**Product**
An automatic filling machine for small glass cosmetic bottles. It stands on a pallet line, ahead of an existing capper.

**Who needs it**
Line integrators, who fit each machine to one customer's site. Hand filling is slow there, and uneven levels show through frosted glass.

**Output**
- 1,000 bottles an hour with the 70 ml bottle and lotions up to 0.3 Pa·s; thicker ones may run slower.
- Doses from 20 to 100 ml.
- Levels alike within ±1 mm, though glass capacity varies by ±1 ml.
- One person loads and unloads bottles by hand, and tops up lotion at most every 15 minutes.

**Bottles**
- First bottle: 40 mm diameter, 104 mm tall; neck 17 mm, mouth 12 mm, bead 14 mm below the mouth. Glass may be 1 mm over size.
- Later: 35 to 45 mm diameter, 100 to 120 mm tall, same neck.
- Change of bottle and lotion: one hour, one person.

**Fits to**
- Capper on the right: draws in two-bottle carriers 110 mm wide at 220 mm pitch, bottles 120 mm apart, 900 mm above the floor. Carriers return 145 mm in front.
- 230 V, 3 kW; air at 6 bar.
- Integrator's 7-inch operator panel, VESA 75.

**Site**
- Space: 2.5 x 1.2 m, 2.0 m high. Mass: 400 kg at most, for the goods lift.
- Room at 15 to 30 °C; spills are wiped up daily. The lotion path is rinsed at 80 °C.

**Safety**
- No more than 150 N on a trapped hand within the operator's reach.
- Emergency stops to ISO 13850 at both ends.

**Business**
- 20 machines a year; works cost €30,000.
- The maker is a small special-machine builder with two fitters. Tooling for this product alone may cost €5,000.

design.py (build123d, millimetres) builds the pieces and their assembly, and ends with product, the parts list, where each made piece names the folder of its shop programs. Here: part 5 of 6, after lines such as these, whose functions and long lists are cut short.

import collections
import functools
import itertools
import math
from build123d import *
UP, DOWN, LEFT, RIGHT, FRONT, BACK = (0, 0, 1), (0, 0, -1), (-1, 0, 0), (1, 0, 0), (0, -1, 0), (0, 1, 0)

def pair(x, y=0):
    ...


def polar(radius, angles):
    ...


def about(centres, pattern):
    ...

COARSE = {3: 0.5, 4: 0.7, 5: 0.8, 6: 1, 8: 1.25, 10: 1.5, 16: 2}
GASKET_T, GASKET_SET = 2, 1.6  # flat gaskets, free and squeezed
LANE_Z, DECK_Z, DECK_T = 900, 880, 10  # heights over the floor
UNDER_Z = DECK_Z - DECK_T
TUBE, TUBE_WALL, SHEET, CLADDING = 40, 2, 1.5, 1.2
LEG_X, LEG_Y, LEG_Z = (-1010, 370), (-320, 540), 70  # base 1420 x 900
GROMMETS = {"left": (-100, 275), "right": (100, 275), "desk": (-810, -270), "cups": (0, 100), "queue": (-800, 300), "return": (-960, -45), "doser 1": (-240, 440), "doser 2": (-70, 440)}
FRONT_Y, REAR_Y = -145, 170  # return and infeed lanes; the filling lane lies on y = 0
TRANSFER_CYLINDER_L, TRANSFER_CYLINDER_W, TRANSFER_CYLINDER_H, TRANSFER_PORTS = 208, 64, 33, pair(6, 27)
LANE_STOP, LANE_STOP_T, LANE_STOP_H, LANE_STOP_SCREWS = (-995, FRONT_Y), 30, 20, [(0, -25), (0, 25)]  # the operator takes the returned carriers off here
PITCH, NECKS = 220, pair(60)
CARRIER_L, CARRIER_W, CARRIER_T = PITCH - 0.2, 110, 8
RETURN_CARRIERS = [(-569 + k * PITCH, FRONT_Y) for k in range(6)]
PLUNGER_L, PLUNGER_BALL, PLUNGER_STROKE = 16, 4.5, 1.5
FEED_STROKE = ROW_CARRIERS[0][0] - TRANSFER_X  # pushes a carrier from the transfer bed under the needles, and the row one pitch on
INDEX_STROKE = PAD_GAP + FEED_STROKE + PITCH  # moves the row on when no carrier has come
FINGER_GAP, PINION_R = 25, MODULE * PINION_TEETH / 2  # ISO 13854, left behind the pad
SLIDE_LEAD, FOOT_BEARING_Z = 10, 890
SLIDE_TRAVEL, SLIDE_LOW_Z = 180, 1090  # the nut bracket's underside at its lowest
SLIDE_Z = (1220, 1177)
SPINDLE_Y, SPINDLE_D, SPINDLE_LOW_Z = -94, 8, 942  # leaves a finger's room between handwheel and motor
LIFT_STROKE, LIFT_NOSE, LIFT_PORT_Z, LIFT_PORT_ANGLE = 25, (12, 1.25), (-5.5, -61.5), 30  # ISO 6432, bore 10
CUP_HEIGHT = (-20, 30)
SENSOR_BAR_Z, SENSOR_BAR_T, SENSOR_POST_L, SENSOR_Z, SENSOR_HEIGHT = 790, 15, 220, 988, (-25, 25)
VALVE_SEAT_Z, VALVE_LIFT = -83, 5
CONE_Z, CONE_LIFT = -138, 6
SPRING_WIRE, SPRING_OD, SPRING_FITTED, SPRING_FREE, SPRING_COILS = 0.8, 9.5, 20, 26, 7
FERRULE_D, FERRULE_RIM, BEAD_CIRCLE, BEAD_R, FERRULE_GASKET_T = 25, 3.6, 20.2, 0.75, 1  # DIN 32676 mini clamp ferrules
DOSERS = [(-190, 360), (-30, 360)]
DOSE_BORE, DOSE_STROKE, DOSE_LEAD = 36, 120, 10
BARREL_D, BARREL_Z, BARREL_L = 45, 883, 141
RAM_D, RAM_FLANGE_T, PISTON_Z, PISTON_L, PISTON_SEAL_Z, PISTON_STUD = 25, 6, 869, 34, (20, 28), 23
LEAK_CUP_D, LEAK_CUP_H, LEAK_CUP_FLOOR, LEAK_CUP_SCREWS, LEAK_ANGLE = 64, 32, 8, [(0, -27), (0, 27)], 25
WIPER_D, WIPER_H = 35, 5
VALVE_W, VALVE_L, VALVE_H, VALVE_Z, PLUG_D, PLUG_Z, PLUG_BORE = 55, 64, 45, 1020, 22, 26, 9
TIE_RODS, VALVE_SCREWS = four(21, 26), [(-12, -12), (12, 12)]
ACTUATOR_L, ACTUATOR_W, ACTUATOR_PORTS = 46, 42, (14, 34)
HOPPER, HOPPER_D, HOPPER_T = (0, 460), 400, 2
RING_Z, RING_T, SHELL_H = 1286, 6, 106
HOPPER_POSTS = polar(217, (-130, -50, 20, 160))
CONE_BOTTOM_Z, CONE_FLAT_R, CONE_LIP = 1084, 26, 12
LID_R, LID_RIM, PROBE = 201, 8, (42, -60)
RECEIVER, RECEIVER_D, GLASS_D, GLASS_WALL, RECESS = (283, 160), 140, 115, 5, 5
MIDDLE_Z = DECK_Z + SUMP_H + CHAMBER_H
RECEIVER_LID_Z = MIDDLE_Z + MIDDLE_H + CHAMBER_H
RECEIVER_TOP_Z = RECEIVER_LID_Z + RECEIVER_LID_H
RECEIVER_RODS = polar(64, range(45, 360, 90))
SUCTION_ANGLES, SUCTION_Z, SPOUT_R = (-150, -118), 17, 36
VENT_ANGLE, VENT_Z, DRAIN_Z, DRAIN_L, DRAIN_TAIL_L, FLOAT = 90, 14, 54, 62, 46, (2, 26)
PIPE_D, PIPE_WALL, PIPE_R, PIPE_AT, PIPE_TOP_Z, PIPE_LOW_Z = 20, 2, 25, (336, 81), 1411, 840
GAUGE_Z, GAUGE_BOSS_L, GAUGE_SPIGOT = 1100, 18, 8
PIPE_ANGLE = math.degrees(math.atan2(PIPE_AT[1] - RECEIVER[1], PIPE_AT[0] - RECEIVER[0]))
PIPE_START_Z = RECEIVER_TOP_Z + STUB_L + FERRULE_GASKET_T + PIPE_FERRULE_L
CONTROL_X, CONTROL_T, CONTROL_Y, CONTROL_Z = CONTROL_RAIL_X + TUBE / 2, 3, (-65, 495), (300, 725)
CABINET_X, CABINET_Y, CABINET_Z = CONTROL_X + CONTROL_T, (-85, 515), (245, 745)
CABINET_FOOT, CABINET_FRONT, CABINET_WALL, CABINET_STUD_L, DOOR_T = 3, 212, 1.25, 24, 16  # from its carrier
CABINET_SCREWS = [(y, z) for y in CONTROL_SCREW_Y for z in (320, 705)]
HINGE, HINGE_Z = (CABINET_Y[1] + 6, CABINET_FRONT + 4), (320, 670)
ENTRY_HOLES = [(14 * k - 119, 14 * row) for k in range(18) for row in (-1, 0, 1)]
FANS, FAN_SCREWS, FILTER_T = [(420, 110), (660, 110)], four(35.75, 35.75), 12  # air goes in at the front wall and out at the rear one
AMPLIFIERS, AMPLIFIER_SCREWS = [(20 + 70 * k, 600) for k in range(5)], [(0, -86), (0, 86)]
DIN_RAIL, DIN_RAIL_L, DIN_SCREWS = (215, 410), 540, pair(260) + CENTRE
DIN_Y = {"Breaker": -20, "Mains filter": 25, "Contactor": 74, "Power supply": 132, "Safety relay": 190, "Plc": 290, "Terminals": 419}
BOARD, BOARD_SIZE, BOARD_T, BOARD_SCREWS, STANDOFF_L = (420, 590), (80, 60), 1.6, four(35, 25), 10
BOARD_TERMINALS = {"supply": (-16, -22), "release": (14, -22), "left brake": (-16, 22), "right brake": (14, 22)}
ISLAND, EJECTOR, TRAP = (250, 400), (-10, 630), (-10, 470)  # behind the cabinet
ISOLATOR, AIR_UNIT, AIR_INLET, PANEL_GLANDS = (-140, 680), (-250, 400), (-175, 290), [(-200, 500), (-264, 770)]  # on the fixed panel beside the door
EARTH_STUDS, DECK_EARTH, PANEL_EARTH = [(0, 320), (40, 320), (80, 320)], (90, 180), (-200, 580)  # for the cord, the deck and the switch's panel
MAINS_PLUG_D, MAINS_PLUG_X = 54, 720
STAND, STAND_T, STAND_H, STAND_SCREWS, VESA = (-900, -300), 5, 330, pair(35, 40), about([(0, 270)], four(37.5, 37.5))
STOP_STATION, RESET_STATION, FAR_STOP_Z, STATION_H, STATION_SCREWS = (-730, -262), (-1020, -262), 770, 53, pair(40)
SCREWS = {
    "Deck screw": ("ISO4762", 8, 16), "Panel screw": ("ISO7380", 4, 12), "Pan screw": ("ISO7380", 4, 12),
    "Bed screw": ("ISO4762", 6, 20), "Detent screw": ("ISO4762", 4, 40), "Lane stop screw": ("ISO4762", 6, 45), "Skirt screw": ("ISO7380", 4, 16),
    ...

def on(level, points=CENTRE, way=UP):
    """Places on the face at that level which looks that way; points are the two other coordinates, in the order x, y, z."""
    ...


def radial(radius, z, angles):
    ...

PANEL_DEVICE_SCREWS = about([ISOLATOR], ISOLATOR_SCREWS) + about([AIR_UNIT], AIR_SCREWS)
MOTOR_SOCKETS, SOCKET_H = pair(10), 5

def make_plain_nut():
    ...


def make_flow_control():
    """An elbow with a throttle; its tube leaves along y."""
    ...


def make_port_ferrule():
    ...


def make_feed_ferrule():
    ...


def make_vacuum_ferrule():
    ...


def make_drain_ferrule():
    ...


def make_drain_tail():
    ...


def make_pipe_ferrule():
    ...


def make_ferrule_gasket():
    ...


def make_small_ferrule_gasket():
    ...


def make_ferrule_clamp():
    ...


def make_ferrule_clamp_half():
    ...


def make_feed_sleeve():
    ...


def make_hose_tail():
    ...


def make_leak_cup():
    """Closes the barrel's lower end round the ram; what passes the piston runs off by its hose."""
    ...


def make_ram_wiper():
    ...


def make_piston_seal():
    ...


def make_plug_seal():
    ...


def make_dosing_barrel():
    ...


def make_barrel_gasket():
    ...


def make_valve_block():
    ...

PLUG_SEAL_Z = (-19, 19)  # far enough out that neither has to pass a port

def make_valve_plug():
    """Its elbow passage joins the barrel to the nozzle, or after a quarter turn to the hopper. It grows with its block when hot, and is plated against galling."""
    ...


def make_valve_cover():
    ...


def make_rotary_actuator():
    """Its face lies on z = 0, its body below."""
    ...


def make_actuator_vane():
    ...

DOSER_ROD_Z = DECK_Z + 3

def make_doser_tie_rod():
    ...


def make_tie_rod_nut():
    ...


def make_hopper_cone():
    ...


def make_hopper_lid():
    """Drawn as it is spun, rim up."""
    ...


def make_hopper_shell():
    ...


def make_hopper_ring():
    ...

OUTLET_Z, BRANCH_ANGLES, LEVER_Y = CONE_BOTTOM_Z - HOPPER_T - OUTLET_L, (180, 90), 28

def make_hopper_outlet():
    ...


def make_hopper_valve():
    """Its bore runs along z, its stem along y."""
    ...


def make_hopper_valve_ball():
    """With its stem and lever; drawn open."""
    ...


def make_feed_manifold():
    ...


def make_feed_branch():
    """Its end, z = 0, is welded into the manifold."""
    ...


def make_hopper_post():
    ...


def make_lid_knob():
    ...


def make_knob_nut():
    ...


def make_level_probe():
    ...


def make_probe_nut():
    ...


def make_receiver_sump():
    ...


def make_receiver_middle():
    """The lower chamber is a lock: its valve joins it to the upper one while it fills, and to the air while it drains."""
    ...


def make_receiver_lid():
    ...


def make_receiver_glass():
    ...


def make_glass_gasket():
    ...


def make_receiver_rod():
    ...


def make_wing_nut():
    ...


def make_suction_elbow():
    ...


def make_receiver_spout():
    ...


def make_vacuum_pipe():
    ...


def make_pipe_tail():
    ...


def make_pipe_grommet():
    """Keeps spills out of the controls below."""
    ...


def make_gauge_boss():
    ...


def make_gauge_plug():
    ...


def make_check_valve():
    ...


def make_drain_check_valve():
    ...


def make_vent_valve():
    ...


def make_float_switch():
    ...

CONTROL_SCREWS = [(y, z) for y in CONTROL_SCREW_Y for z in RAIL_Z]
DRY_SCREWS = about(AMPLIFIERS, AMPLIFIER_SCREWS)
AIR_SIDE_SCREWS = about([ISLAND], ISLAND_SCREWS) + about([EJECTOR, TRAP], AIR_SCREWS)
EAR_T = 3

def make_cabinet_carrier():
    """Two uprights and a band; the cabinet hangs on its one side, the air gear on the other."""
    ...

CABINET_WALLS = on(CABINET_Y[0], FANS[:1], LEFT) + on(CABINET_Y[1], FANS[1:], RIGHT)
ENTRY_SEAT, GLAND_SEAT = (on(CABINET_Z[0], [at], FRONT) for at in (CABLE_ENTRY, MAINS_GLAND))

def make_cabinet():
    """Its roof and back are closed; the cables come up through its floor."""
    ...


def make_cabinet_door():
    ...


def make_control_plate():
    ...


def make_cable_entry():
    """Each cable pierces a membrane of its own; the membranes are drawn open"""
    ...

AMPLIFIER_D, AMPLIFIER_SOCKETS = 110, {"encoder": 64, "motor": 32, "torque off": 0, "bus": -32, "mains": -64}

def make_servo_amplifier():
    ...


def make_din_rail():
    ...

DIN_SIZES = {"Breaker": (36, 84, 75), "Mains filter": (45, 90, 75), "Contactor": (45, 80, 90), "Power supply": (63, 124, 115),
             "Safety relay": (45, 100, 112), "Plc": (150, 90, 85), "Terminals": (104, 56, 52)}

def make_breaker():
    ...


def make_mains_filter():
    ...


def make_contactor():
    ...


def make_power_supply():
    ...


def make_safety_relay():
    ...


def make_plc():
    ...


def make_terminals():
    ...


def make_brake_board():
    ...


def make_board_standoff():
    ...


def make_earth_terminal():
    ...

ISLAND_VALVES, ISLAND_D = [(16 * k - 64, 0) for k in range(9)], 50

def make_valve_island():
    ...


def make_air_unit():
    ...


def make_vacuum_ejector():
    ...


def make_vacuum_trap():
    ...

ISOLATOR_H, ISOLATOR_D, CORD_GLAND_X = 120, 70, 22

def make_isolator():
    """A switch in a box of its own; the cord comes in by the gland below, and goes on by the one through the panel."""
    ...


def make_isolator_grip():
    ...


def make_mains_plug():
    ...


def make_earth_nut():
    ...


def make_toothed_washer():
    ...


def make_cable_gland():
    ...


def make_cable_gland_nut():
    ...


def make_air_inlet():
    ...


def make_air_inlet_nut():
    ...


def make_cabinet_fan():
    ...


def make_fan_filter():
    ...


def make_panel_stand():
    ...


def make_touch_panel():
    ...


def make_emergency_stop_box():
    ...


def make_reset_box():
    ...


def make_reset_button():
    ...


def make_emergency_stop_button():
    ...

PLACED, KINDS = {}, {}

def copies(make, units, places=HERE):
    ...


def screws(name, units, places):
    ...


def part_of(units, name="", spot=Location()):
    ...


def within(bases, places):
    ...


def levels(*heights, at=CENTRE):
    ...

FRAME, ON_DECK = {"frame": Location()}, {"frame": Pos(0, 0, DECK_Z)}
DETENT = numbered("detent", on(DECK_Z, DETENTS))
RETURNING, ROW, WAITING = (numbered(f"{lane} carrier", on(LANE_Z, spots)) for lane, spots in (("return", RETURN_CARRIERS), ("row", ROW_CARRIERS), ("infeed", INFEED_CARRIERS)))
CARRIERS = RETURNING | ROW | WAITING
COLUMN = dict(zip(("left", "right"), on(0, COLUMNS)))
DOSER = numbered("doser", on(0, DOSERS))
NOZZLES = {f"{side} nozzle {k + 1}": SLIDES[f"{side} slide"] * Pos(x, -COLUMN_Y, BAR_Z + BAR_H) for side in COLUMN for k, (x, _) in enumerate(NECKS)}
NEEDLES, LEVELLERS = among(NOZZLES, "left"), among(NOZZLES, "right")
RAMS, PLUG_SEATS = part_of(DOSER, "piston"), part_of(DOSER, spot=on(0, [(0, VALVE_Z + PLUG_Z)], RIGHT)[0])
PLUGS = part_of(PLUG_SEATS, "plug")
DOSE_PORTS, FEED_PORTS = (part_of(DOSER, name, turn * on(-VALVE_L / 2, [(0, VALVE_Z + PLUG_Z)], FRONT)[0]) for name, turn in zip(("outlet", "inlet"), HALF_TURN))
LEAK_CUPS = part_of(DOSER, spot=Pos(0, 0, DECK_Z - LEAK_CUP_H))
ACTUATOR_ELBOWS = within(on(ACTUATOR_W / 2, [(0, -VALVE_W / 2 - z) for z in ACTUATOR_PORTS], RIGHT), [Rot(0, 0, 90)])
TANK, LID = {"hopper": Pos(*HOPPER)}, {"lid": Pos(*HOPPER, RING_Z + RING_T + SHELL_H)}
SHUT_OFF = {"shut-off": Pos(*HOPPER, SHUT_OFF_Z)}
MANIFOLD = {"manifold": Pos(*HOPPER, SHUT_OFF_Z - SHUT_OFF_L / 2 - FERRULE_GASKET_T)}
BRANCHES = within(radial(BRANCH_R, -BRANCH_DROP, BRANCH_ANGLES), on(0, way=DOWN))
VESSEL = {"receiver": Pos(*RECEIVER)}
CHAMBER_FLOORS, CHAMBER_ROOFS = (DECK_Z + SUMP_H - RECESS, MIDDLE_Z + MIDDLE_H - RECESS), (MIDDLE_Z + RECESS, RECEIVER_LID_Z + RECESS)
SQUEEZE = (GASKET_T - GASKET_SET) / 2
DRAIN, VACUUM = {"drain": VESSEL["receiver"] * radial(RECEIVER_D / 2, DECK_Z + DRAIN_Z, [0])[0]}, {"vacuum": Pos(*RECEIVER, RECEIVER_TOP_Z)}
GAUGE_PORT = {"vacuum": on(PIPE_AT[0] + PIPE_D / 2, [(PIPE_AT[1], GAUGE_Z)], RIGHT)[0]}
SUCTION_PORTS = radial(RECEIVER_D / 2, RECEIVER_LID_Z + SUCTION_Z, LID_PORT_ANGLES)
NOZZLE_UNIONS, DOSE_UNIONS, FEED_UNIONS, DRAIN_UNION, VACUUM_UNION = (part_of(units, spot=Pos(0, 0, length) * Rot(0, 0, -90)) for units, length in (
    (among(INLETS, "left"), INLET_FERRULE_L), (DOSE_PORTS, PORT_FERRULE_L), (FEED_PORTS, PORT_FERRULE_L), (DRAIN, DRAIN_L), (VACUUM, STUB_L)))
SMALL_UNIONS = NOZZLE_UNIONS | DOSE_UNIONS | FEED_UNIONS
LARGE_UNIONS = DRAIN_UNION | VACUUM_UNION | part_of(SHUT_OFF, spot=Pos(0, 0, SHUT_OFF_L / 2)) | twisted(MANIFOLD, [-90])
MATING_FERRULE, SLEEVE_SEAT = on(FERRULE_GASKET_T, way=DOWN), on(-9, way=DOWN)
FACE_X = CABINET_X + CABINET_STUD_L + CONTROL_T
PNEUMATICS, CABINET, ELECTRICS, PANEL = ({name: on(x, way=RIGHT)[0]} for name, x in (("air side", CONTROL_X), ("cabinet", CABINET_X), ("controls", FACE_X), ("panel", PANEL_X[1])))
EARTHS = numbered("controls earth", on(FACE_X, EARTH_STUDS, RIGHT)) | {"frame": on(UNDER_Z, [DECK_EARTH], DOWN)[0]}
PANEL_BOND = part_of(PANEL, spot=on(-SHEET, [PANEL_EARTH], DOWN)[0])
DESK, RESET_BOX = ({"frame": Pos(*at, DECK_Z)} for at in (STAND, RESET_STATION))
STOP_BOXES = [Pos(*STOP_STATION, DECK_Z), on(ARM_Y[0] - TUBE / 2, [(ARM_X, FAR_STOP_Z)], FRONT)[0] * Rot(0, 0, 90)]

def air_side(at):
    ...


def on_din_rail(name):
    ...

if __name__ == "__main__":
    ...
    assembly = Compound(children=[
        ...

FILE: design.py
        *copies(make_piston_seal, RAMS, within(on(PISTON_Z), levels(*PISTON_SEAL_Z))),  # Piston seal
        *copies(make_leak_cup, LEAK_CUPS),  # Leak cup
        *copies(make_ram_wiper, LEAK_CUPS, on(LEAK_CUP_FLOOR - WIPER_H)),  # Ram wiper
        *copies(make_hose_tail, LEAK_CUPS, radial(LEAK_CUP_D / 2, LEAK_CUP_FLOOR + 5.5, [LEAK_ANGLE])),  # Hose tail
        *screws("Leak cup screw", LEAK_CUPS, on(0, LEAK_CUP_SCREWS, DOWN)),  # Leak cup screw
        *copies(make_dosing_barrel, DOSER, on(BARREL_Z)),  # Dosing barrel
        *copies(make_barrel_gasket, DOSER, on(BARREL_Z + BARREL_L - SQUEEZE)),  # Barrel gasket
        *copies(make_valve_block, DOSER, on(VALVE_Z)),  # Valve block
        *copies(make_doser_tie_rod, DOSER, on(DOSER_ROD_Z, TIE_RODS)),  # Doser tie rod
        *copies(make_tie_rod_nut, DOSER, on(VALVE_Z + VALVE_H, TIE_RODS)),  # Tie rod nut
        *copies(make_valve_plug, PLUGS),  # Valve plug
        *copies(make_plug_seal, PLUGS, levels(*PLUG_SEAL_Z)),  # Plug seal
        *copies(make_actuator_vane, PLUGS, on(-VALVE_W / 2)),  # Actuator vane
        *copies(make_rotary_actuator, PLUG_SEATS, on(-VALVE_W / 2)),  # Rotary actuator
        *screws("Actuator screw", PLUG_SEATS, on(3 - VALVE_W / 2 - ACTUATOR_L, VALVE_SCREWS, DOWN)),  # Actuator screw
        *copies(make_flow_control, PLUG_SEATS, ACTUATOR_ELBOWS),  # Flow control
        *copies(make_valve_cover, PLUG_SEATS, on(VALVE_W / 2)),  # Valve cover
        *screws("Valve cover screw", PLUG_SEATS, on(VALVE_W / 2 + 3, VALVE_SCREWS)),  # Valve cover screw
        *copies(make_port_ferrule, DOSE_PORTS | FEED_PORTS),  # Port ferrule
        *copies(make_feed_ferrule, FEED_UNIONS, MATING_FERRULE),  # Feed ferrule
        *copies(make_feed_sleeve, FEED_UNIONS, within(MATING_FERRULE, SLEEVE_SEAT)),  # Feed sleeve

        *screws("Post stud", TANK, on(DECK_Z + 10, HOPPER_POSTS)),  # Post stud
        *copies(make_hopper_post, TANK, on(DECK_Z, HOPPER_POSTS)),  # Hopper post
        *copies(make_hopper_ring, TANK, on(RING_Z)),  # Hopper ring
        *screws("Hopper screw", TANK, on(RING_Z + RING_T, HOPPER_POSTS)),  # Hopper screw
        *copies(make_hopper_shell, TANK, on(RING_Z + RING_T)),  # Hopper shell
        *copies(make_hopper_cone, TANK, on(CONE_BOTTOM_Z)),  # Hopper cone
        *copies(make_hopper_outlet, TANK, on(OUTLET_Z, way=DOWN)),  # Hopper outlet
        *copies(make_hopper_valve, SHUT_OFF),  # Hopper valve
        *copies(make_hopper_valve_ball, part_of(SHUT_OFF, "lever")),  # Hopper valve ball
        *copies(make_feed_manifold, MANIFOLD),  # Feed manifold
        *copies(make_feed_branch, MANIFOLD, BRANCHES),  # Feed branch
        *copies(make_feed_sleeve, MANIFOLD, within(BRANCHES, SLEEVE_SEAT)),  # Feed sleeve
        *copies(make_hopper_lid, LID, on(0, way=DOWN)),  # Hopper lid
        *copies(make_lid_knob, LID, on(HOPPER_T)),  # Lid knob
        *copies(make_knob_nut, LID, on(0, way=DOWN)),  # Knob nut
        *copies(make_level_probe, LID, on(HOPPER_T, [PROBE])),  # Level probe
        *copies(make_probe_nut, LID, on(0, [PROBE], DOWN)),  # Probe nut

        *copies(make_receiver_sump, VESSEL, on(DECK_Z)),  # Receiver sump
        *copies(make_receiver_middle, VESSEL, on(MIDDLE_Z)),  # Receiver middle
        *copies(make_receiver_lid, VESSEL, on(RECEIVER_LID_Z)),  # Receiver lid
        *copies(make_receiver_glass, VESSEL, within(levels(*CHAMBER_FLOORS), on(GASKET_SET))),  # Receiver glass
        *copies(make_glass_gasket, VESSEL, [Pos(0, 0, z - SQUEEZE) for floor, roof in zip(CHAMBER_FLOORS, CHAMBER_ROOFS) for z in (floor, roof - GASKET_SET)]),  # Glass gasket
        *copies(make_receiver_rod, VESSEL, on(UNDER_Z, RECEIVER_RODS)),  # Receiver rod
        *copies(make_wing_nut, VESSEL, on(RECEIVER_TOP_Z, RECEIVER_RODS)),  # Wing nut
        *copies(make_suction_elbow, VESSEL, SUCTION_PORTS),  # Suction elbow
        *copies(make_receiver_spout, VESSEL, within(on(RECEIVER_LID_Z + RECESS + 7, polar(SPOUT_R, SUCTION_ANGLES)), [Rot(0, 0, 160)])),  # Receiver spout
        *copies(make_check_valve, VESSEL, on(CHAMBER_ROOFS[0], way=DOWN)),  # Check valve
        *copies(make_vent_valve, VESSEL, radial(RECEIVER_D / 2, MIDDLE_Z + VENT_Z, [VENT_ANGLE])),  # Vent valve
        *copies(make_float_switch, VESSEL, on(CHAMBER_FLOORS[0], [FLOAT])),  # Float switch
        *copies(make_drain_ferrule, DRAIN),  # Drain ferrule
        *copies(make_drain_check_valve, DRAIN_UNION, on(-2, way=DOWN)),  # Drain check valve
        *copies(make_drain_tail, DRAIN_UNION, MATING_FERRULE),  # Drain tail
        *copies(make_vacuum_ferrule, VACUUM),  # Vacuum ferrule
        *copies(make_pipe_ferrule, VACUUM_UNION, MATING_FERRULE),  # Pipe ferrule
        *copies(make_vacuum_pipe, {"vacuum": Pos(*RECEIVER, PIPE_START_Z) * Rot(0, 0, PIPE_ANGLE)}),  # Vacuum pipe
        *copies(make_pipe_tail, {"vacuum": Pos(*PIPE_AT, PIPE_LOW_Z)}),  # Pipe tail
        *copies(make_pipe_grommet, FRAME, on(UNDER_Z, [PIPE_AT], DOWN)),  # Pipe grommet
        *copies(make_gauge_boss, GAUGE_PORT),  # Gauge boss
        *copies(make_gauge_plug, GAUGE_PORT, on(GAUGE_BOSS_L)),  # Gauge plug
        *copies(make_ferrule_gasket, LARGE_UNIONS),  # Ferrule gasket
        *copies(make_small_ferrule_gasket, SMALL_UNIONS),  # Small ferrule gasket
        *copies(make_ferrule_clamp, SMALL_UNIONS | LARGE_UNIONS, on(FERRULE_GASKET_T / 2)),  # Ferrule clamp
        *copies(make_ferrule_clamp_half, SMALL_UNIONS | LARGE_UNIONS, on(FERRULE_GASKET_T / 2)),  # Ferrule clamp half

        *copies(make_cabinet_carrier, PNEUMATICS),  # Cabinet carrier
        *screws("Cabinet carrier screw", PNEUMATICS, on(CONTROL_T, CONTROL_SCREWS)),  # Cabinet carrier screw
        *copies(make_cabinet, CABINET),  # Cabinet
        *copies(make_cabinet_door, part_of(CABINET, "door")),  # Cabinet door
        *screws("Cabinet screw", PNEUMATICS, on(0, CABINET_SCREWS, DOWN)),  # Cabinet screw
        *copies(make_cable_entry, CABINET, ENTRY_SEAT),  # Cable entry
        *copies(make_cable_gland, CABINET, GLAND_SEAT),  # Cable gland
        *copies(make_cable_gland_nut, CABINET, within(GLAND_SEAT, on(-CABINET_WALL, way=DOWN))),  # Cable gland nut
        *copies(make_cabinet_fan, CABINET, within(CABINET_WALLS[:1], on(-CABINET_WALL))),  # Cabinet fan
        *copies(make_fan_filter, CABINET, CABINET_WALLS),  # Fan filter
        *screws("Fan screw", CABINET, within(CABINET_WALLS, on(EAR_T, FAN_SCREWS))),  # Fan screw
        *copies(make_plain_nut, CABINET, within(CABINET_WALLS[1:], on(-CABINET_WALL, FAN_SCREWS, DOWN))),  # Plain nut
        *copies(make_control_plate, ELECTRICS, on(-CONTROL_T)),  # Control plate
        *screws("Cabinet screw", ELECTRICS, on(0, CABINET_SCREWS)),  # Cabinet screw
        *copies(make_servo_amplifier, ELECTRICS, on(0, AMPLIFIERS)),  # Servo amplifier
        *copies(make_din_rail, ELECTRICS, on(0, [DIN_RAIL])),  # Din rail
        *screws("Device screw", ELECTRICS, on(EAR_T, DRY_SCREWS) + on(1, about([DIN_RAIL], DIN_SCREWS))),  # Device screw
        *screws("Device screw", PNEUMATICS, on(-EAR_T, AIR_SIDE_SCREWS, DOWN)),  # Device screw
        *copies(make_breaker, ELECTRICS, on_din_rail("Breaker")),  # Breaker
        *copies(make_mains_filter, ELECTRICS, on_din_rail("Mains filter")),  # Mains filter
        *copies(make_contactor, ELECTRICS, on_din_rail("Contactor")),  # Contactor
        *copies(make_power_supply, ELECTRICS, on_din_rail("Power supply")),  # Power supply
        *copies(make_safety_relay, ELECTRICS, on_din_rail("Safety relay")),  # Safety relay
        *copies(make_plc, ELECTRICS, on_din_rail("Plc")),  # Plc
        *copies(make_terminals, ELECTRICS, on_din_rail("Terminals")),  # Terminals
        *copies(make_board_standoff, ELECTRICS, on(0, about([BOARD], BOARD_SCREWS))),  # Board standoff
        *copies(make_brake_board, ELECTRICS, on(STANDOFF_L, [BOARD])),  # Brake board
        *screws("Board screw", ELECTRICS, on(STANDOFF_L + BOARD_T, about([BOARD], BOARD_SCREWS))),  # Board screw
        *copies(make_earth_terminal, EARTHS | PANEL_BOND),  # Earth terminal
        *copies(make_toothed_washer, EARTHS | PANEL_BOND, on(1)),  # Toothed washer
        *screws("Earth screw", EARTHS, on(1.5)),  # Earth screw
        *screws("Earth screw", PANEL, on(0, [PANEL_EARTH])),  # Earth screw
        *copies(make_earth_nut, PANEL_BOND, on(1.5)),  # Earth nut
        *copies(make_mains_plug, FRAME, on(MAINS_PLUG_X, [(ISOLATOR[0] + CORD_GLAND_X, MAINS_PLUG_D / 2)], RIGHT)),  # Mains plug
        *copies(make_valve_island, PNEUMATICS, air_side(ISLAND)),  # Valve island
        *copies(make_air_unit, PANEL, on(0, [AIR_UNIT])),  # Air unit
        *copies(make_vacuum_ejector, PNEUMATICS, air_side(EJECTOR)),  # Vacuum ejector
        *copies(make_vacuum_trap, PNEUMATICS, air_side(TRAP)),  # Vacuum trap
        *copies(make_isolator, PANEL, on(0, [ISOLATOR])),  # Isolator
        *copies(make_isolator_grip, PANEL, on(ISOLATOR_D, [ISOLATOR])),  # Isolator grip
        *screws("Panel device screw", PANEL, on(EAR_T, PANEL_DEVICE_SCREWS)),  # Panel device screw
        *copies(make_plain_nut, PANEL, on(-SHEET, PANEL_DEVICE_SCREWS, DOWN)),  # Plain nut
        *copies(make_cable_gland, PANEL, on(0, PANEL_GLANDS)),  # Cable gland
        *copies(make_cable_gland_nut, PANEL, on(-SHEET, PANEL_GLANDS, DOWN)),  # Cable gland nut
        *copies(make_air_inlet, PANEL, on(0, [AIR_INLET])),  # Air inlet
        *copies(make_air_inlet_nut, PANEL, on(-SHEET, [AIR_INLET], DOWN)),  # Air inlet nut
        *copies(make_panel_stand, DESK),  # Panel stand
        *screws("Stand screw", DESK, on(STAND_T, STAND_SCREWS)),  # Stand screw
        *copies(make_touch_panel, DESK),  # Touch panel
        *screws("Touch panel screw", DESK, on(STAND_T, VESA, BACK)),  # Touch panel screw
        *copies(make_emergency_stop_box, FRAME, STOP_BOXES),  # Emergency stop box
        *copies(make_emergency_stop_button, FRAME, within(STOP_BOXES, on(STATION_H))),  # Emergency stop button
        *copies(make_reset_box, RESET_BOX),  # Reset box
        *copies(make_reset_button, RESET_BOX, on(STATION_H)),  # Reset button
        *screws("Stop station screw", FRAME, within(STOP_BOXES[:1], on(EAR_T, STATION_SCREWS))),  # Stop station screw
        *screws("Stop station screw", RESET_BOX, on(EAR_T, STATION_SCREWS)),  # Stop station screw
        *screws("Panel screw", FRAME, within(STOP_BOXES[1:], on(EAR_T, STATION_SCREWS))),  # Panel screw
    ])

    # Pieces

    STEEL, WET, ALU, POM = "stainless steel 304", "stainless steel 316", "aluminium 6061-T6", "acetal (POM)"
    BRIGHT, SATIN, BLACK = "chrome", "#c9d0d4 anodised", "#141618 anodised"
    WHITE, BLUE, DARK = "#eef0f4 plastic", "#1446b4 plastic", "black plastic"
    MADE = [
        (STEEL, "stainless steel", "Leg, Arm leg, Long tube, Cross tube, Arm tube, Arm tie, Deck lug, Deck, Long panel, Left panel, Right panel, Floor pan, Lane skirt, "
                                   "Transfer cover, Rack guard, Guard end, Belt guard, Dead plate, Panel stand, Idler axle, Queue post, Lift rod, Height spindle, Sensor spindle, Ram, "
                                   "Doser tie rod, Receiver rod, Valve cover, Hopper post"),
        (STEEL, BRIGHT, "Carrier bridge, Stem coupling, Cup ring, Lid knob"),
        (WET, BRIGHT, "Nozzle body, Level body, Gland, Valve stem, Needle holder, Needle, Level holder, Suction tube, Spring cup, Inlet ferrule, Hose ferrule, Vacuum ferrule, "
                      "Drain ferrule, Drain tail, Pipe ferrule, Pipe tail, Vacuum pipe, Gauge boss, Receiver spout, Dosing barrel, Valve block, Valve plug, "
                      "Port ferrule, Feed ferrule, Feed manifold, Feed branch"),
        (WET, "stainless steel", "Hopper cone, Hopper lid, Hopper shell, Hopper ring, Hopper outlet"),
        (ALU, SATIN, "Idler drum, Drum hanger, Idler hanger, End stop, Lane stop, Detent block, Cylinder riser, "
                     "Rack shoe, Bearing housing, Bearing cap, Column foot, Column top, Column post, Nozzle arm, Centring arm, Centring bar, "
                     "Cup holder, Lift bracket, Counter block, Wheel pedestal, Sensor bar, Doser base, Doser motor plate, Crosshead"),
        (ALU, BLACK, "Carrier plate, Jaw bar, Carrier end plate, Column back, Slide plate, Centring plate, Nut bracket, Sensor clamp, Cover strip"),
        (ALU, "#3a3630 anodised", "Nozzle bar"), (ALU, "#565c60 anodised", "Yoke"),
        ("aluminium 5052-H32", SATIN, "Side cover"),
        ("galvanised steel DX51D", "zinc steel", "Control plate, Cabinet carrier"),
        ("steel C45", "blackened steel", "Index rack, Index pinion, Stop pin"),
        ("hardened shaft steel", "steel", "Guide shaft, Sensor post"),
        (POM, WHITE, "Puck half, Neck cup, Neck cone, Leak cup, Receiver sump, Receiver middle, Receiver lid"),
        (POM, "#70767c plastic", "Spindle sleeve, Guide bush"),
        ("PTFE", WHITE, "Valve seat, Dosing piston"),
        ("HDPE", BLUE, "Return bed, Return tail bed, Infeed bed, Filling bed, Outfeed bed, Transfer bed, Transfer pusher, Pusher pad, Pinion case"),
        ("stainless steel 304", "stainless steel", "Cone spring"),
        ("FR4", "green plastic", "Brake board"),
    ]
    SLIDE_MOTOR = "AC servo motor 60 mm, 230 V 200 W, 0.64 N m, 3000 rpm, with 24 V brake 1.3 N m and 17-bit encoder"
    DOSER_MOTOR = "AC servo motor 60 mm, 230 V 400 W, 1.27 N m, 3000 rpm, with 17-bit absolute encoder"
    PUSHER_MOTOR = "AC servo motor 60 mm, 230 V 200 W, 0.64 N m, 3000 rpm, with 17-bit absolute encoder"
    BOUGHT = {  # what is ordered: (piece, material, finish, grams) for each of its parts
        "threaded tube insert 40 x 40, M16": [("Tube insert", "PA6-GF30", DARK, 60)],
        "stainless machine foot, fixed base 80, stud M16 x 100": [("Levelling foot", STEEL, "stainless steel", 400)],
        "blind rivet nut M4 x 10, thin head, for a 6 mm hole": [("Rivet nut", STEEL, "stainless steel", 1)],
        "grommet for a 10 mm hose in a 14 mm hole, EPDM": [("Hose grommet", "rubber EPDM", "black rubber", 1)],
        "sealing grommet for a 20 mm pipe in a 25 mm hole, EPDM": [("Pipe grommet", "rubber EPDM", "black rubber", 3)],
        "crimp sleeve for 8 x 12 hose": [("Hose sleeve", STEEL, BRIGHT, 5)],
        "crimp sleeve for 12 x 16 hose": [("Feed sleeve", STEEL, BRIGHT, 6.5)],
        "grommet 32 with a 12 mm collar, EPDM": [("Grommet", "rubber EPDM", "black rubber", 7)],
        "steel control cabinet 600 x 500 x 210, IP 55, with sealed door and quarter-turn lock, cut-outs to order": [
            ("Cabinet", "steel", "light grey paint", 7900), ("Cabinet door", "steel", "light grey paint", 3300)],
        "membrane cable entry plate, IP 65, 54 cables to 7.5, for a 270 x 56 cut-out": [("Cable entry", "rubber EPDM", "black rubber", 130)],
        "louvred filter for an 80 mm fan, IP 54": [("Fan filter", "PC-ABS V0", "light grey plastic", 50)],
        "drum motor 80 x 110, 24 V 40 W, 4 N m, with built-in driver and encoder": [("Drum motor stator", "steel", "steel", 1700), ("Drum motor shell", STEEL, "stainless steel", 1100)],
        "flat belt 100 x 2, 3980 long, food grade PU, with hinge lacing": [("Return belt", "TPU", "#16302c rubber", 960)],
        "flat belt 100 x 2, 1477 long, food grade PU, with hinge lacing": [("Infeed belt", "TPU", "#16302c rubber", 355)],
        "clip-on guide profile 10 x 8 for a 3 mm edge, PE-UHMW, cut 2200 long": [("Green guide", "HDPE", "#0c9a48 plastic", 135)],
        "guided air cylinder, bore 16, stroke 170, with two reed switches": [("Transfer cylinder", ALU, SATIN, 900), ("Transfer rods", "steel", BRIGHT, 430)],
        "rolling-ball plunger M8 x 16, slot, stainless, with locking patch, acetal ball, 15 to 30 N": [("Plunger body", STEEL, "stainless steel", 4.8), ("Plunger ball", POM, WHITE, 0.1)],
        "photoelectric sensor M8, 24 V 20 mA, PNP": [("Photo sensor", STEEL, DARK, 10)],
        "inductive proximity switch M8, 2 mm on all metals, 24 V 10 mA, PNP": [("Proximity switch", STEEL, "stainless steel", 14)],
        "frosted glass bottle 40 x 104, 70 ml": [("Bottle", "glass", "#b4c4c0 plastic", 65)],
        "profile rail 15, 520 long": [("Index rail", "bearing steel 100Cr6", "steel", 750)],
        "profile rail 15, 460 long": [("Column rail", "bearing steel 100Cr6", "steel", 667)],
        "carriage for profile rail 15, standard, 11.4 kN": [("Rail block", "bearing steel 100Cr6", "steel", 180)],
        "polyurethane buffer sleeve 8.5 x 14 x 12, 90 Shore A": [("Stop sleeve", "TPU", "black rubber", 1.4)],
        "planetary gearbox 60, 10:1, 15 N m": [("Gearbox", "steel", "blackened steel", 680), ("Gearbox output", "steel", "steel", 190), ("Gearbox input", "steel", "steel", 110)],
        "friction slip hub 34, bore 14 with keyway, 1 to 5 N m, set and locked at 2.8": [("Slip hub", "steel", "blackened steel", 170), ("Slip hub nut", "steel", "blackened steel", 25)],
        "parallel key DIN 6885 A 5 x 5 x 25": [("Pinion key", "steel C45", "steel", 4.7)],
        PUSHER_MOTOR: [("Index motor stator", ALU, SATIN, 620), ("Index motor rotor", "steel", "steel", 280), ("Index encoder", "PA6-GF30", DARK, 90)],
        SLIDE_MOTOR: [("Slide motor stator", ALU, SATIN, 620), ("Slide motor rotor", "steel", "steel", 280), ("Slide brake and encoder", ALU, BLACK, 450)],
        DOSER_MOTOR: [("Doser motor stator", ALU, SATIN, 850), ("Doser motor rotor", "steel", "steel", 400), ("Doser encoder", "PA6-GF30", DARK, 90)],
        "angular contact ball bearing 7001, 12 x 28 x 8, sealed, 5.4 kN": [("Fixed bearing inner", "bearing steel 100Cr6", "steel", 7), ("Fixed bearing outer", "bearing steel 100Cr6", "steel", 14)],
        "bearing lock nut M12 x 1, self-locking": [("Bearing lock nut", "steel", "blackened steel", 10)],
        "clamping jaw coupling 30 x 35, bores 14 and 10, 7.5 N m": [("Jaw coupling", ALU, "aluminium", 50)],
        "ball screw and nut 16 x 10, thread 417 long, 10.8 kN": [("Slide ball screw", "steel", "steel", 690), ("Slide ball nut", "steel", "steel", 241)],
        "ball screw and short nut 16 x 10, thread 200 long, 7.5 kN": [("Doser ball screw", "steel", "steel", 345), ("Doser ball nut", "steel", "steel", 220)],
        "adjustable clamping lever M5 x 25, stainless": [("Clamping lever", STEEL, BRIGHT, 18)],
        "round air cylinder ISO 6432, bore 10, stroke 25, with two reed switches": [("Lift cylinder", STEEL, "#2a2c34 paint", 40), ("Lift piston", STEEL, BRIGHT, 11)],
        "nose nut M12 x 1.25, 19 across flats": [("Nose nut", STEEL, BRIGHT, 9)],
        "compact air cylinder, bore 16, stroke 6, with reed switch": [("Valve cylinder", ALU, "#dfe4e6 paint", 75), ("Valve piston", STEEL, BRIGHT, 18)],
        "flow control elbow M5 for 4 mm tube": [("Flow control", "brass C360", "#aab0ac paint", 8)],
        "flanged plain bush 8 x 10 x 10, PTFE-lined": [("Spindle bush", "phosphor bronze", "bronze", 3)],
        "shaft collar DIN 705 A 8": [("Shaft collar", STEEL, "stainless steel", 9)],
        "digital position indicator, hollow shaft 8, 1.25 a turn": [("Position counter", "PA6", "#d8481c plastic", 25), ("Counter sleeve", STEEL, "stainless steel", 15)],
        "dished handwheel 80, bore 8, chromed rim": [("Handwheel", ALU, BRIGHT, 150)],
        "machine handle 13 x 40, M5, chromed": [("Wheel handle", "steel", BRIGHT, 24)],
        "flanged linear ball bush 10 x 19 x 29": [("Sensor ball bush", "steel", "steel", 55)],
        "linear ball bush 16 x 28 x 37": [("Guide ball bush", "steel", "steel", 70)],
        "clamping shaft collar 16 x 32 x 12": [("Stop collar", "steel", "blackened steel", 55)],
        "mini clamp gasket 25, DIN 32676, for 3/4 inch tube, FKM": [("Ferrule gasket", "rubber FKM", "black rubber", 0.8)],
        "mini clamp gasket 25, DIN 32676, for 1/2 inch tube, FKM": [("Small ferrule gasket", "rubber FKM", "black rubber", 1.1)],
        "hygienic ball valve 3/4 inch, 316, PTFE seats, mini clamp ends": [("Hopper valve", WET, BRIGHT, 260), ("Hopper valve ball", WET, BRIGHT, 55)],
        "rod wiper 25 x 35 x 5/8, FKM, to press in": [("Ram wiper", "rubber FKM", "black rubber", 5)],
        "hinged mini ferrule clamp 25, DIN 32676": [("Ferrule clamp", STEEL, BRIGHT, 28), ("Ferrule clamp half", STEEL, BRIGHT, 22)],
        "hose tail M10 x 1 taper, for 8 mm hose": [("Hose tail", WET, BRIGHT, 9)],
        "flat gasket 39 x 44 x 2, FKM": [("Barrel gasket", "rubber FKM", "black rubber", 1)],
        "flat gasket 102 x 116 x 2, silicone": [("Glass gasket", "silicone", "white rubber", 6)],
        "double vane rotary air actuator, 90 degrees, 1.4 N m, with two reed switches": [("Rotary actuator", ALU, SATIN, 170), ("Actuator vane", "steel", "steel", 60)],
        "capacitive level probe M12, 24 V 20 mA": [("Level probe", WET, "#d4dadc paint", 160)],
        "borosilicate glass tube 115 x 5, 160 long": [("Receiver glass", "glass", "clear", 620)],
        "elbow M10 x 1 for 8 mm hose, polypropylene": [("Suction elbow", "PP", "#1c62c8 plastic", 5)],
        "screw plug DIN 908 M10 x 1, with sealing ring": [("Gauge plug", WET, "stainless steel", 7)],
        "flap check valve M20 x 1.5, polypropylene, without spring": [("Check valve", "PP", WHITE, 8)],
        "flap check valve cartridge 14 x 18, without spring": [("Drain check valve", POM, WHITE, 2)],
        "3/2 solenoid valve for vacuum, M10 x 1, with tail for 8 mm hose, 24 V 4 W": [("Vent valve", WET, BRIGHT, 95)],
        "float switch M10 x 1, 24 V, reed contact": [("Float switch", WET, "stainless steel", 60)],
        "servo drive 230 V, up to 750 W, 5 A, 15 A peak, with safe torque off": [("Servo amplifier", ALU, "dark grey plastic", 950)],
        "DIN rail EN 60715 35 x 7.5, 540 long": [("Din rail", "steel", "zinc steel", 190)],
        "circuit breaker with 30 mA trip, 2 poles, 230 V C16": [("Breaker", "PA6 V0", "light grey plastic", 220)],
        "mains filter 230 V 16 A": [("Mains filter", "PA6 V0", "light grey plastic", 350)],
        "contactor 230 V 18 A, with mirror contact, coil 24 V 3 W": [("Contactor", "PA6 V0", "light grey plastic", 480)],
        "power supply 230 V to 24 V 10 A, 240 W": [("Power supply", ALU, "aluminium", 1000)],
        "safety relay 24 V 3 W, two channels, monitored reset, six safety contacts of 6 A": [("Safety relay", "PA6 V0", "yellow plastic", 340)],
        "motion controller 24 V 10 W, 32 inputs, 16 outputs, EtherCAT": [("Plc", "PC-ABS V0", "dark grey plastic", 550)],
        "row of 16 terminal blocks, six with fuses of 1 to 4 A": [("Terminals", "PA6 V0", "grey plastic", 200)],
        "hexagon spacer M3 x 10, male and female": [("Board standoff", "brass C360", "brass", 2)],
        "ring terminal M4, 2.5 mm2": [("Earth terminal", "copper", "tin", 2)],
        "valve island, nine 5/2 solenoid valves 24 V 1 W": [("Valve island", ALU, "aluminium", 1400)],
        "air filter and regulator G1/4, 6 bar, with pressure switch and soft-start dump valve 24 V 2 W": [("Air unit", ALU, "aluminium", 380)],
        "vacuum ejector 60 l/min, with silencer and supply valve 24 V 1 W": [("Vacuum ejector", ALU, "aluminium", 300)],
        "vacuum filter and liquid trap G1/2": [("Vacuum trap", ALU, "aluminium", 330)],
        "enclosed main switch 230 V 25 A, 2 poles, lockable, IP 65, with two cable glands": [("Isolator", "PA6 V0", "light grey plastic", 320), ("Isolator grip", "PA6", "red plastic", 45)],
        "mains plug IEC 60309, 230 V 16 A, 2 poles and earth": [("Mains plug", "PA6", "blue plastic", 120)],
        "toothed lock washer DIN 6797 A 4.3": [("Toothed washer", STEEL, "stainless steel", 0.2)],
        "cable gland M20 x 1.5": [("Cable gland", "PA6", "grey plastic", 10)],
        "lock nut M20 x 1.5": [("Cable gland nut", "brass C360", "nickel", 5)],
        "bulkhead push-in fitting M16 x 1.5 for 8 mm tube": [("Air inlet", "brass C360", "nickel", 40)],
        "lock nut M16 x 1.5": [("Air inlet nut", "brass C360", "nickel", 3)],
        "fan 80 x 25, 24 V 2 W": [("Cabinet fan", "PBT-GF30", DARK, 85)],
        "touch panel 7 inch, 24 V 10 W, VESA 75": [("Touch panel", "PC-ABS", "dark grey plastic", 850)],
        "emergency stop station, 24 V, two break contacts": [("Emergency stop box", "PC", "yellow plastic", 150), ("Emergency stop button", "PA6", "red plastic", 30)],
        "push button station, blue, 24 V, one make contact": [("Reset box", "PC", "light grey plastic", 140), ("Reset button", "PA6", "blue plastic", 15)],
    }

    STANDARD = {"Foot nut": "ISO4035 M16", "Dowel": "ISO2338 6x20", "Tie rod nut": "DIN315 M5", "Knob nut": "ISO4032 M6", "Probe nut": "ISO4035 M12x1", "Wing nut": "DIN315 M6",
                "Idler bearing inner": "BEARING 6003", "Idler bearing outer": "BEARING 6003", "Foot bearing inner": "BEARING 6000", "Foot bearing outer": "BEARING 6000",
                "Piston seal": "ORING 31x3", "Plug seal": "ORING 18.5x2", "Stem seal": "ORING 6x2", "Washer": "ISO7089 M6",
                "Sensor nut": "ISO4035 M8x1", "Earth nut": "ISO4032 M4", "Plain nut": "ISO4032 M4"}
    LOCKED = ("Guide screw", "Column screw", "Device screw", "Tension screw", "Pinion set screw", "Collar screw", "Post stud",
              "Take-up screw", "Transfer pusher screw", "Pad screw", "Lane stop screw", "Leak cup screw")
    STANDARD |= {name: f"{standard} M{d}x{length}" + " with thread lock" * (name in LOCKED) for name, (standard, d, length) in SCREWS.items()}

    def threads(name):
        return [{"male": f["kind"] == "thread", "d": f["d"], "pitch": f["pitch"], "from": list(f["at"]), "to": list(Vector(f["at"]) - Vector(f["way"]) * f["depth"])}
                for f in KINDS[name].features if f["kind"] in ("tap", "thread")]

    pieces = {name: {"folder": name.lower().replace(" ", "_"), "material": material, "finish": finish, "threads": threads(name)}
              for material, finish, names in MADE for name in names.split(", ")}
    pieces |= {name: {"bought": bought, "material": material, "finish": finish, "grams": grams, "threads": threads(name)}
               for bought, parts in BOUGHT.items() for name, material, finish, grams in parts}
    pieces |= {name: {"bought": bought} | ({"material": STEEL, "finish": "stainless steel"} if bought.startswith(("ISO", "DIN")) else {}) for name, bought in STANDARD.items()}
    for seal in ("Piston seal", "Plug seal", "Stem seal"):
        pieces[seal]["material"] = "rubber FKM"  # bears the oils in a lotion
    pieces["Bottle"]["prop"] = True
    pieces["Handwheel"]["inside"] = BLACK
    pieces["Return belt"]["flexible"] = pieces["Infeed belt"]["flexible"] = True

    def of(units, names):
        """The copies of these pieces in the units whose names start so."""
        return [copy for name in names.split(", ") for copy, (unit, kind, _) in PLACED.items() if kind == name and unit.startswith(units)]

    def one(units, names):
        return [of(units, name)[0] for name in names.split(", ")]

    def point(copy, *at):
        return [round(v, 2) for v in (PLACED[copy][2].location * Pos(*at or (0, 0, 0))).position]

    def heading(copy, way=UP):
        return [round(v, 4) + 0 for v in (Rot(*PLACED[copy][2].location.orientation) * Pos(*way)).position]

    # Joins

    @functools.cache
    def corners(name):
        bounds = KINDS[name].bounding_box()
        return list(itertools.product(*zip(bounds.min, bounds.max)))

    SPOTS = {copy: [point(copy, *corner) for corner in corners(name)] for copy, (_, name, _) in PLACED.items()}
    BOXES = {copy: [(min(side), max(side)) for side in zip(*spots)] for copy, spots in SPOTS.items()}

    def meet(a, b, gap):
        return all(max(p[0], q[0]) < min(p[1], q[1]) + gap for p, q in zip(BOXES[a], BOXES[b]))

    def joined(kind, firsts, seconds):
        """Each copy of the first pieces with each of the second that it reaches."""
        return [[a, b, kind] for a, b in itertools.product(of("", firsts), of("", seconds)) if meet(a, b, 0.2)]

    joins = [join for row in [
        ("weld", "Long tube", "Leg"), ("weld", "Cross tube", "Leg"), ("weld", "Arm tube", "Cross tube, Arm leg"), ("weld", "Arm tie", "Arm leg"),
        ("weld", "Deck lug", "Long tube, Cross tube, Arm tube, Arm tie"), ("weld", "Hopper shell, Hopper cone", "Hopper ring"), ("weld", "Hopper outlet", "Hopper cone"),
        ("weld", "Needle", "Needle holder"), ("weld", "Suction tube", "Level holder"), ("weld", "Pipe ferrule, Pipe tail, Gauge boss", "Vacuum pipe"),
        ("weld", "Inlet ferrule", "Nozzle body"), ("weld", "Port ferrule", "Valve block"), ("weld", "Feed branch", "Feed manifold"), ("press", "Ram wiper", "Leak cup"),
        ("crimp", "Rivet nut", "Leg, Arm leg, Long tube, Cross tube, Arm tube"), ("crimp", "Hose sleeve", "Hose ferrule"), ("crimp", "Feed sleeve", "Feed ferrule, Feed branch"),
        ("press", "Tube insert", "Leg, Arm leg"), ("press", "Grommet, Pipe grommet", "Deck"), ("press", "Hose grommet", "Floor pan"), ("press", "Cable entry", "Cabinet"),
        ("press", "Stop sleeve", "Stop pin"), ("press", "Dowel", "Column foot"), ("press", "Spindle sleeve", "Nozzle arm"), ("press", "Spindle bush", "Column top, Wheel pedestal"),
        ("press", "Idler bearing inner", "Idler axle"), ("press", "Idler bearing outer", "Idler drum"), ("press", "Foot bearing inner", "Slide ball screw"),
        ("glue", "Guide ball bush", "Crosshead"), ("press", "Receiver spout", "Receiver lid"), ("press", "Drain check valve", "Drain ferrule"),
        ("clamp", "Jaw coupling", "Slide ball screw, Slide motor rotor, Doser ball screw, Doser motor rotor"), ("clamp", "Gearbox input", "Index motor rotor"),
        ("clamp", "Nozzle bar", "Nozzle body, Level body"), ("clamp", "Stop collar", "Guide shaft"), ("clamp", "Green guide", "Lane skirt"),
        ("clamp", "Ferrule clamp", "Inlet ferrule, Hose ferrule, Port ferrule, Feed ferrule, Hopper outlet, Hopper valve, Feed manifold, Drain ferrule, Drain tail, Vacuum ferrule, Pipe ferrule"),
        ("snap", ", ".join(DIN_Y), "Din rail"), ("rests", "Bottle", "Jaw bar"), ("rests", "Hopper lid", "Hopper shell"),
    ] for join in joined(*row)]
    joins += [join for join in joined("weld", "Cross tube", "Long tube") if point(join[0])[0] not in LEG_X]

    # Joints, stops, couples and drives

    joints, stops, couples, drives, springs = [], [], [], [], []

    def joint(name, kind, carried_by, at, axis, span=None, ends=(), **more):
        joints.append({"name": name, "type": kind, "on": carried_by, "moves": name, "at": at, "axis": list(axis), **({"range": list(span)} if span else {}), **more})
        stops.extend({"joint": name, "at": end, "between": between} for end, between in zip(span or (), ends))

    def drive(name, by, rated, peak, speed, **more):
        drives.append({"joint": name, "by": by, "rated": rated, "peak": peak, "speed": speed, **more})

    def hand_set(unit, travel, nut_piece, spindle_piece):
        """A height that a handwheel sets; the M8 thread locks itself."""
        nut_copy, spindle_copy = one(unit, f"{nut_piece}, {spindle_piece}")
        _, upper, lower = of(unit, "Shaft collar")
        lead = COARSE[SPINDLE_D] / 360
        joint(f"{unit} handwheel", "hinge", "frame", point(*one(unit, "Spindle bush")), DOWN, [t / lead for t in travel])
        joint(f"{unit} height", "slide", "frame", point(nut_copy), UP, travel, ([nut_copy, lower], [nut_copy, upper]))
        couples.append({"follows": f"{unit} height", "drive": f"{unit} handwheel", "ratio": lead, "between": [nut_copy, spindle_copy]})

    for k, lane in enumerate(("return", "infeed"), 1):
        joint(f"{lane} drum", "hinge", "frame", point(f"Drum motor shell-{k}"), BACK)
        joint(f"{lane} idler", "hinge", "frame", point(f"Idler drum-{k}"), BACK)
        couples.append({"follows": f"{lane} idler", "drive": f"{lane} drum", "between": [f"Idler drum-{k}", f"Drum motor shell-{k}"], "belt": f"{lane.capitalize()} belt-1"})
        drive(f"{lane} drum", [f"Drum motor stator-{k}", f"Drum motor shell-{k}"], 4, 8, 360)

    RETURN_RUN = LANE_STOP[0] + LANE_STOP_T / 2 + CARRIER_L / 2 - RETURN_CARRIERS[0][0]
    BALLS_IN = {f"{detent} ball": PLUNGER_STROKE for detent in DETENT}
    for ball in BALLS_IN:
        plunger = one(ball.removesuffix(" ball"), "Plunger ball, Plunger body")
        joint(ball, "slide", "frame", point(plunger[0]), BACK, (0, PLUNGER_STROKE), (plunger, plunger))
    for lane, step, first in ((list(RETURNING), RETURN_RUN, {}), (list(ROW)[::-1], PITCH, BALLS_IN), (list(WAITING)[:0:-1], -PITCH / 2, {})):
        for k, name in enumerate(lane):
            joint(name, "slide", "frame", list(CARRIERS[name].position), RIGHT, sorted((0, step)), lifts_off=True, after=first | {ahead: step for ahead in lane[:k]})
    stops.append({"joint": "return carrier 1", "at": RETURN_RUN, "between": ["Carrier plate-1", "Lane stop-1"]})

    cylinder = ["Transfer cylinder-1", "Transfer rods-1"]
    joint("transfer", "slide", "frame", point(cylinder[1], 0, 0, TRANSFER_CYLINDER_H / 2), FRONT, (0, REAR_Y), (cylinder, cylinder))
    drive("transfer", cylinder, 90, 121, 300)
    ROW_GONE, NEXT = BALLS_IN | {name: PITCH for name in list(ROW)[::-1]}, "infeed carrier 1"
    joint(NEXT, "slide", "transfer", list(CARRIERS[NEXT].position), RIGHT, (0, FEED_STROKE), lifts_off=True, after=ROW_GONE | {"transfer": REAR_Y})

    PINION_TURN = math.degrees(1 / PINION_R)  # degrees a millimetre
    joint("index", "slide", "frame", point("Rack shoe-1"), RIGHT, (0, INDEX_STROKE), (["Rack shoe-1", "Stop sleeve-1"], ["Rack shoe-1", "Pinion case-1"]), after=ROW_GONE)
    joint("index pinion", "hinge", "frame", point("Gearbox-1"), DOWN)
    joint("index rotor", "hinge", "frame", point("Index motor rotor-1"), DOWN)
    couples += [{"follows": "index pinion", "drive": "index", "ratio": PINION_TURN, "between": ["Index pinion-1", "Index rack-1"]},
                {"follows": "index rotor", "drive": "index pinion", "ratio": 10, "between": ["Gearbox input-1", "Gearbox output-1"], "unit": True}]
    drive("index", ["Index motor stator-1", "Index motor rotor-1"], 140, 140, 470)  # what the slip hub passes on of the motor's 300 N; the row and its detents need 80

    for side, z in zip(COLUMN, SLIDE_Z):
        low = SLIDE_LOW_Z - z  # with the cups set higher the controller stops the slide sooner
        joint(f"{side} slide", "slide", "frame", point(*one(f"{side} slide", "Rail block")), UP, (low, low + SLIDE_TRAVEL),
              [one(side, "Slide plate") + [stop] for stop in of(side, "Stop sleeve")], after={f"{side} cups": -LIFT_STROKE})
        joint(f"{side} rotor", "hinge", "frame", point(*one(side, "Slide ball screw")), DOWN)
        couples.append({"follows": f"{side} rotor", "drive": f"{side} slide", "ratio": 360 / SLIDE_LEAD, "between": one(side, "Slide ball screw, Slide ball nut"), "unit": True})
        drive(f"{side} slide", one(side, "Slide motor stator, Slide motor rotor"), 360, 1080, 250, brake=True)  # going down, the drive trips at 100 N
        hand_set(side, CUP_HEIGHT, "Lift bracket", "Height spindle")
        cylinder = one(side, "Lift cylinder, Lift piston")
        joint(f"{side} cups", "slide", f"{side} height", point(cylinder[0]), UP, (-LIFT_STROKE, 0), (cylinder, cylinder))
        drive(f"{side} cups", cylinder, 40, 47, 150)
    hand_set("sensor", SENSOR_HEIGHT, "Sensor bar", "Sensor spindle")

    RIDES_ON = {nozzle: f"{nozzle.split()[0]} slide" for nozzle in NOZZLES}
    for nozzle, slide in RIDES_ON.items():
        cylinder = one(nozzle, "Valve cylinder, Valve piston")
        joint(f"{nozzle} valve", "slide", slide, point(cylinder[0]), UP, (0, VALVE_LIFT), (one(nozzle, "Valve stem, Valve seat"), cylinder))
        drive(f"{nozzle} valve", cylinder, 90, 120, 50)
        if nozzle in LEVELLERS:
            cone, cup, holder, spring = one(nozzle, "Neck cone, Spring cup, Level holder, Cone spring")
            joint(f"{nozzle} cone", "slide", slide, point(cone), UP, (0, CONE_LIFT), ([cone, cup], [cone, holder]))
            springs.append({"copy": spring, "from": [slide, point(spring, 0, 0, SPRING_FITTED)], "to": [f"{nozzle} cone", point(spring)]})

    for doser in DOSER:
        joint(f"{doser} piston", "slide", "frame", point(*one(doser, "Crosshead")), UP, (0, DOSE_STROKE), [one(doser, "Crosshead") + [stop] for stop in of(doser, "Stop collar")[::2]])
        joint(f"{doser} rotor", "hinge", "frame", point(*one(doser, "Doser ball screw")), DOWN)
        couples.append({"follows": f"{doser} rotor", "drive": f"{doser} piston", "ratio": 360 / DOSE_LEAD, "between": one(doser, "Doser ball screw, Doser ball nut"), "unit": True})
        drive(f"{doser} piston", one(doser, "Doser motor stator, Doser motor rotor"), 720, 2150, 120)  # in work 700 N at most, 6 bar; a stall gives 21 bar, which the dose line bears
        joint(f"{doser} plug", "hinge", "frame", point(*one(doser, "Valve plug")), RIGHT, (0, 90))
        drive(f"{doser} plug", one(doser, "Rotary actuator, Actuator vane"), 1.4, 1.4, 450)

    shut_off = ["Hopper valve ball-1", "Hopper valve-1"]
    joint("shut-off lever", "hinge", "frame", point(shut_off[0]), BACK, (0, 90), (shut_off, shut_off), holds_by=shut_off)
    door = ["Cabinet door-1", "Cabinet-1"]
    joint("cabinet door", "hinge", "frame", point(door[1], HINGE[0], HINGE_Z[0], HINGE[1]), UP, (0, 90), (door, door), holds_by="hand")

    def body_of(copy):
        unit = RIDES_ON.get(PLACED[copy][0], PLACED[copy][0])
        return unit if any(j["name"] == unit for j in joints) else "frame"

    bodies = {"frame": []} | {j["name"]: [copy for copy in PLACED if body_of(copy) == j["name"]] for j in joints}

    # Cables, air tubes and hoses
    #
    # 230 V, 13 A: cord, main switch, breaker, filter; from there the 24 V supply, and through the contactor the five servo drives.
    # 24 V, 10 A: supply, terminals; from there controller 0.4 A, touch panel 0.4 A, safety relay and contactor 0.3 A, valve island 0.4 A,
    #   vent and ejector valves 0.3 A, fan 0.1 A, sensors 0.4 A, and through the safety relay two drum motors of 2.5 A, the brake board 0.6 A
    #   and the dump valve 0.1 A: 8 A, on fused terminals.
    # Drives 1 to 5: index, left slide, right slide, doser 1, doser 2; each has a motor cable (4 x 0.75 mm2, brake pair) and an encoder cable.
    # Brakes: controller outputs, brake board, motor plugs of drives 2 and 3.
    # Controller inputs, 31: six slide switches, two index switches, carrier at the end stop, return lane full, cups up and down (4), transfer in and out (2),
    #   nozzle valves open (4), plugs at either end (4), two bottle sensors, queue sensor, hopper probe, float, air pressure, state of the safety relay.
    # Controller outputs, 15: nine island valves, vent valve, ejector, two brakes, and by way of the terminals two drum motors.
    # Either stop button opens both channels of the safety relay. That opens both safe torque off inputs of every drive, and drops the contactor,
    #   the drum motors, the brakes and the air; the controller sees it and clears its outputs. The relay closes again only by the reset button,
    #   through the contactor's mirror contact, and the cycle only by a new start at the touch panel.
    # Interlocks: the transfer waits for a carrier at the end stop and for its belt to stand; the return belt stops when its lane is full;
    #   a slide dives only with its cups right down; a doser pushes only with air on, its plug at the nozzle and its nozzle valve open.
    # Air, 6 bar: filter, regulator and dump valve, bulkhead, valve island and ejector. Vacuum: ejector, trap, pipe, receiver.

    cables = []
    SHEATH, TUBING, HOSE = "black rubber", "black plastic", "#b9c8cc plastic"
    DUCT_X, RISER_X, LOOP_Z = 365, 70, 202

    def at(body, spot, way):
        return [[body, [round(v, 1) for v in spot], [round(v, 3) for v in Vector(way).normalized()]]]

    def leaving(copy, spot, way):
        return at(body_of(copy), point(copy, *spot), heading(copy, way))

    def laid(d, spots, body="frame"):
        """A run through these corners, each rounded to four diameters."""
        spots = [Vector(spot) for spot in spots]
        run = at(body, spots[0], spots[1] - spots[0])
        for a, b, c in zip(spots, spots[1:], spots[2:]):
            room = [(0.95 if other is spots[0] or other is spots[-1] else 0.48) * (b - other).length for other in (a, c)]
            back = min(4 * d * max(1, math.tan(math.radians((b - a).get_angle(c - b)) / 2)), *room)
            run += at(body, b - (b - a).normalized() * back, b - a) + at(body, b + (c - b).normalized() * back, c - b)
        return run + at(body, spots[-1], spots[-1] - spots[-2])

    def cable(d, finish, free=(), corners=()):
        cables.append({"d": d, "finish": finish, "through": list(free) + (laid(d, corners) if corners else [])})

    TAKEN = collections.Counter()

    def next_free(name):
        TAKEN[name] += 1
        return TAKEN[name] - 1

    def terminal(name):
        """The next free terminal on the front of a device on the rail."""
        width, _, depth = DIN_SIZES[name]
        across, row = divmod(next_free(name), 3)
        return FACE_X + depth, DIN_Y[name] - width / 2 + 6 + 11 * across, DIN_RAIL[1] + 11 * (1 - row)

    def socket(k, name, aside=0):
        return FACE_X + AMPLIFIER_D, AMPLIFIERS[k][0] + aside, AMPLIFIERS[k][1] + AMPLIFIER_SOCKETS[name]

    def board_terminal(name):
        return point("Brake board-1", *BOARD_TERMINALS[name], BOARD_T + 8)

    def into(end):
        return [(DUCT_X, *end[1:]), end]

    def jumper(d, start, end, finish=SHEATH):
        cable(d, finish, corners=into(start)[::-1] + into(end))

    def to_cabinet(x, y, end):
        """Down to a drip loop under the cabinet, and up through the next free membrane."""
        hole = point("Cable entry-1", *ENTRY_HOLES[next_free("entry")], 0)[:2]
        return [(x, y, LOOP_Z), (*hole, LOOP_Z), (*hole, CABINET_Z[0] + 45)] + into(end)

    def across_base(spot, y, end):
        return [spot, (RISER_X, y, spot[2])] + to_cabinet(RISER_X, y, end)

    GROMMET_PLACES = pair(3.5) + polar(11, range(0, 360, 24))

    def in_grommet(name):
        return about([GROMMETS[name]], GROMMET_PLACES)[next_free(name)]

    def to_island(x, y):
        valve, port = divmod(next_free("island"), 2)
        end_y, end_z = ISLAND[0] + ISLAND_VALVES[valve][0], ISLAND[1] + 20 * port - 10
        behind_dosers = [(20, y, end_z + 70)] * (y > DOSERS[0][1])
        return [(x, y, end_z + 70), *behind_dosers, (20, end_y, end_z + 70), (20, end_y, end_z), (CONTROL_X - ISLAND_D, end_y, end_z)]

    MOTOR_LEADS = list(zip(MOTOR_SOCKETS, (7, 6), ("motor", "encoder")))
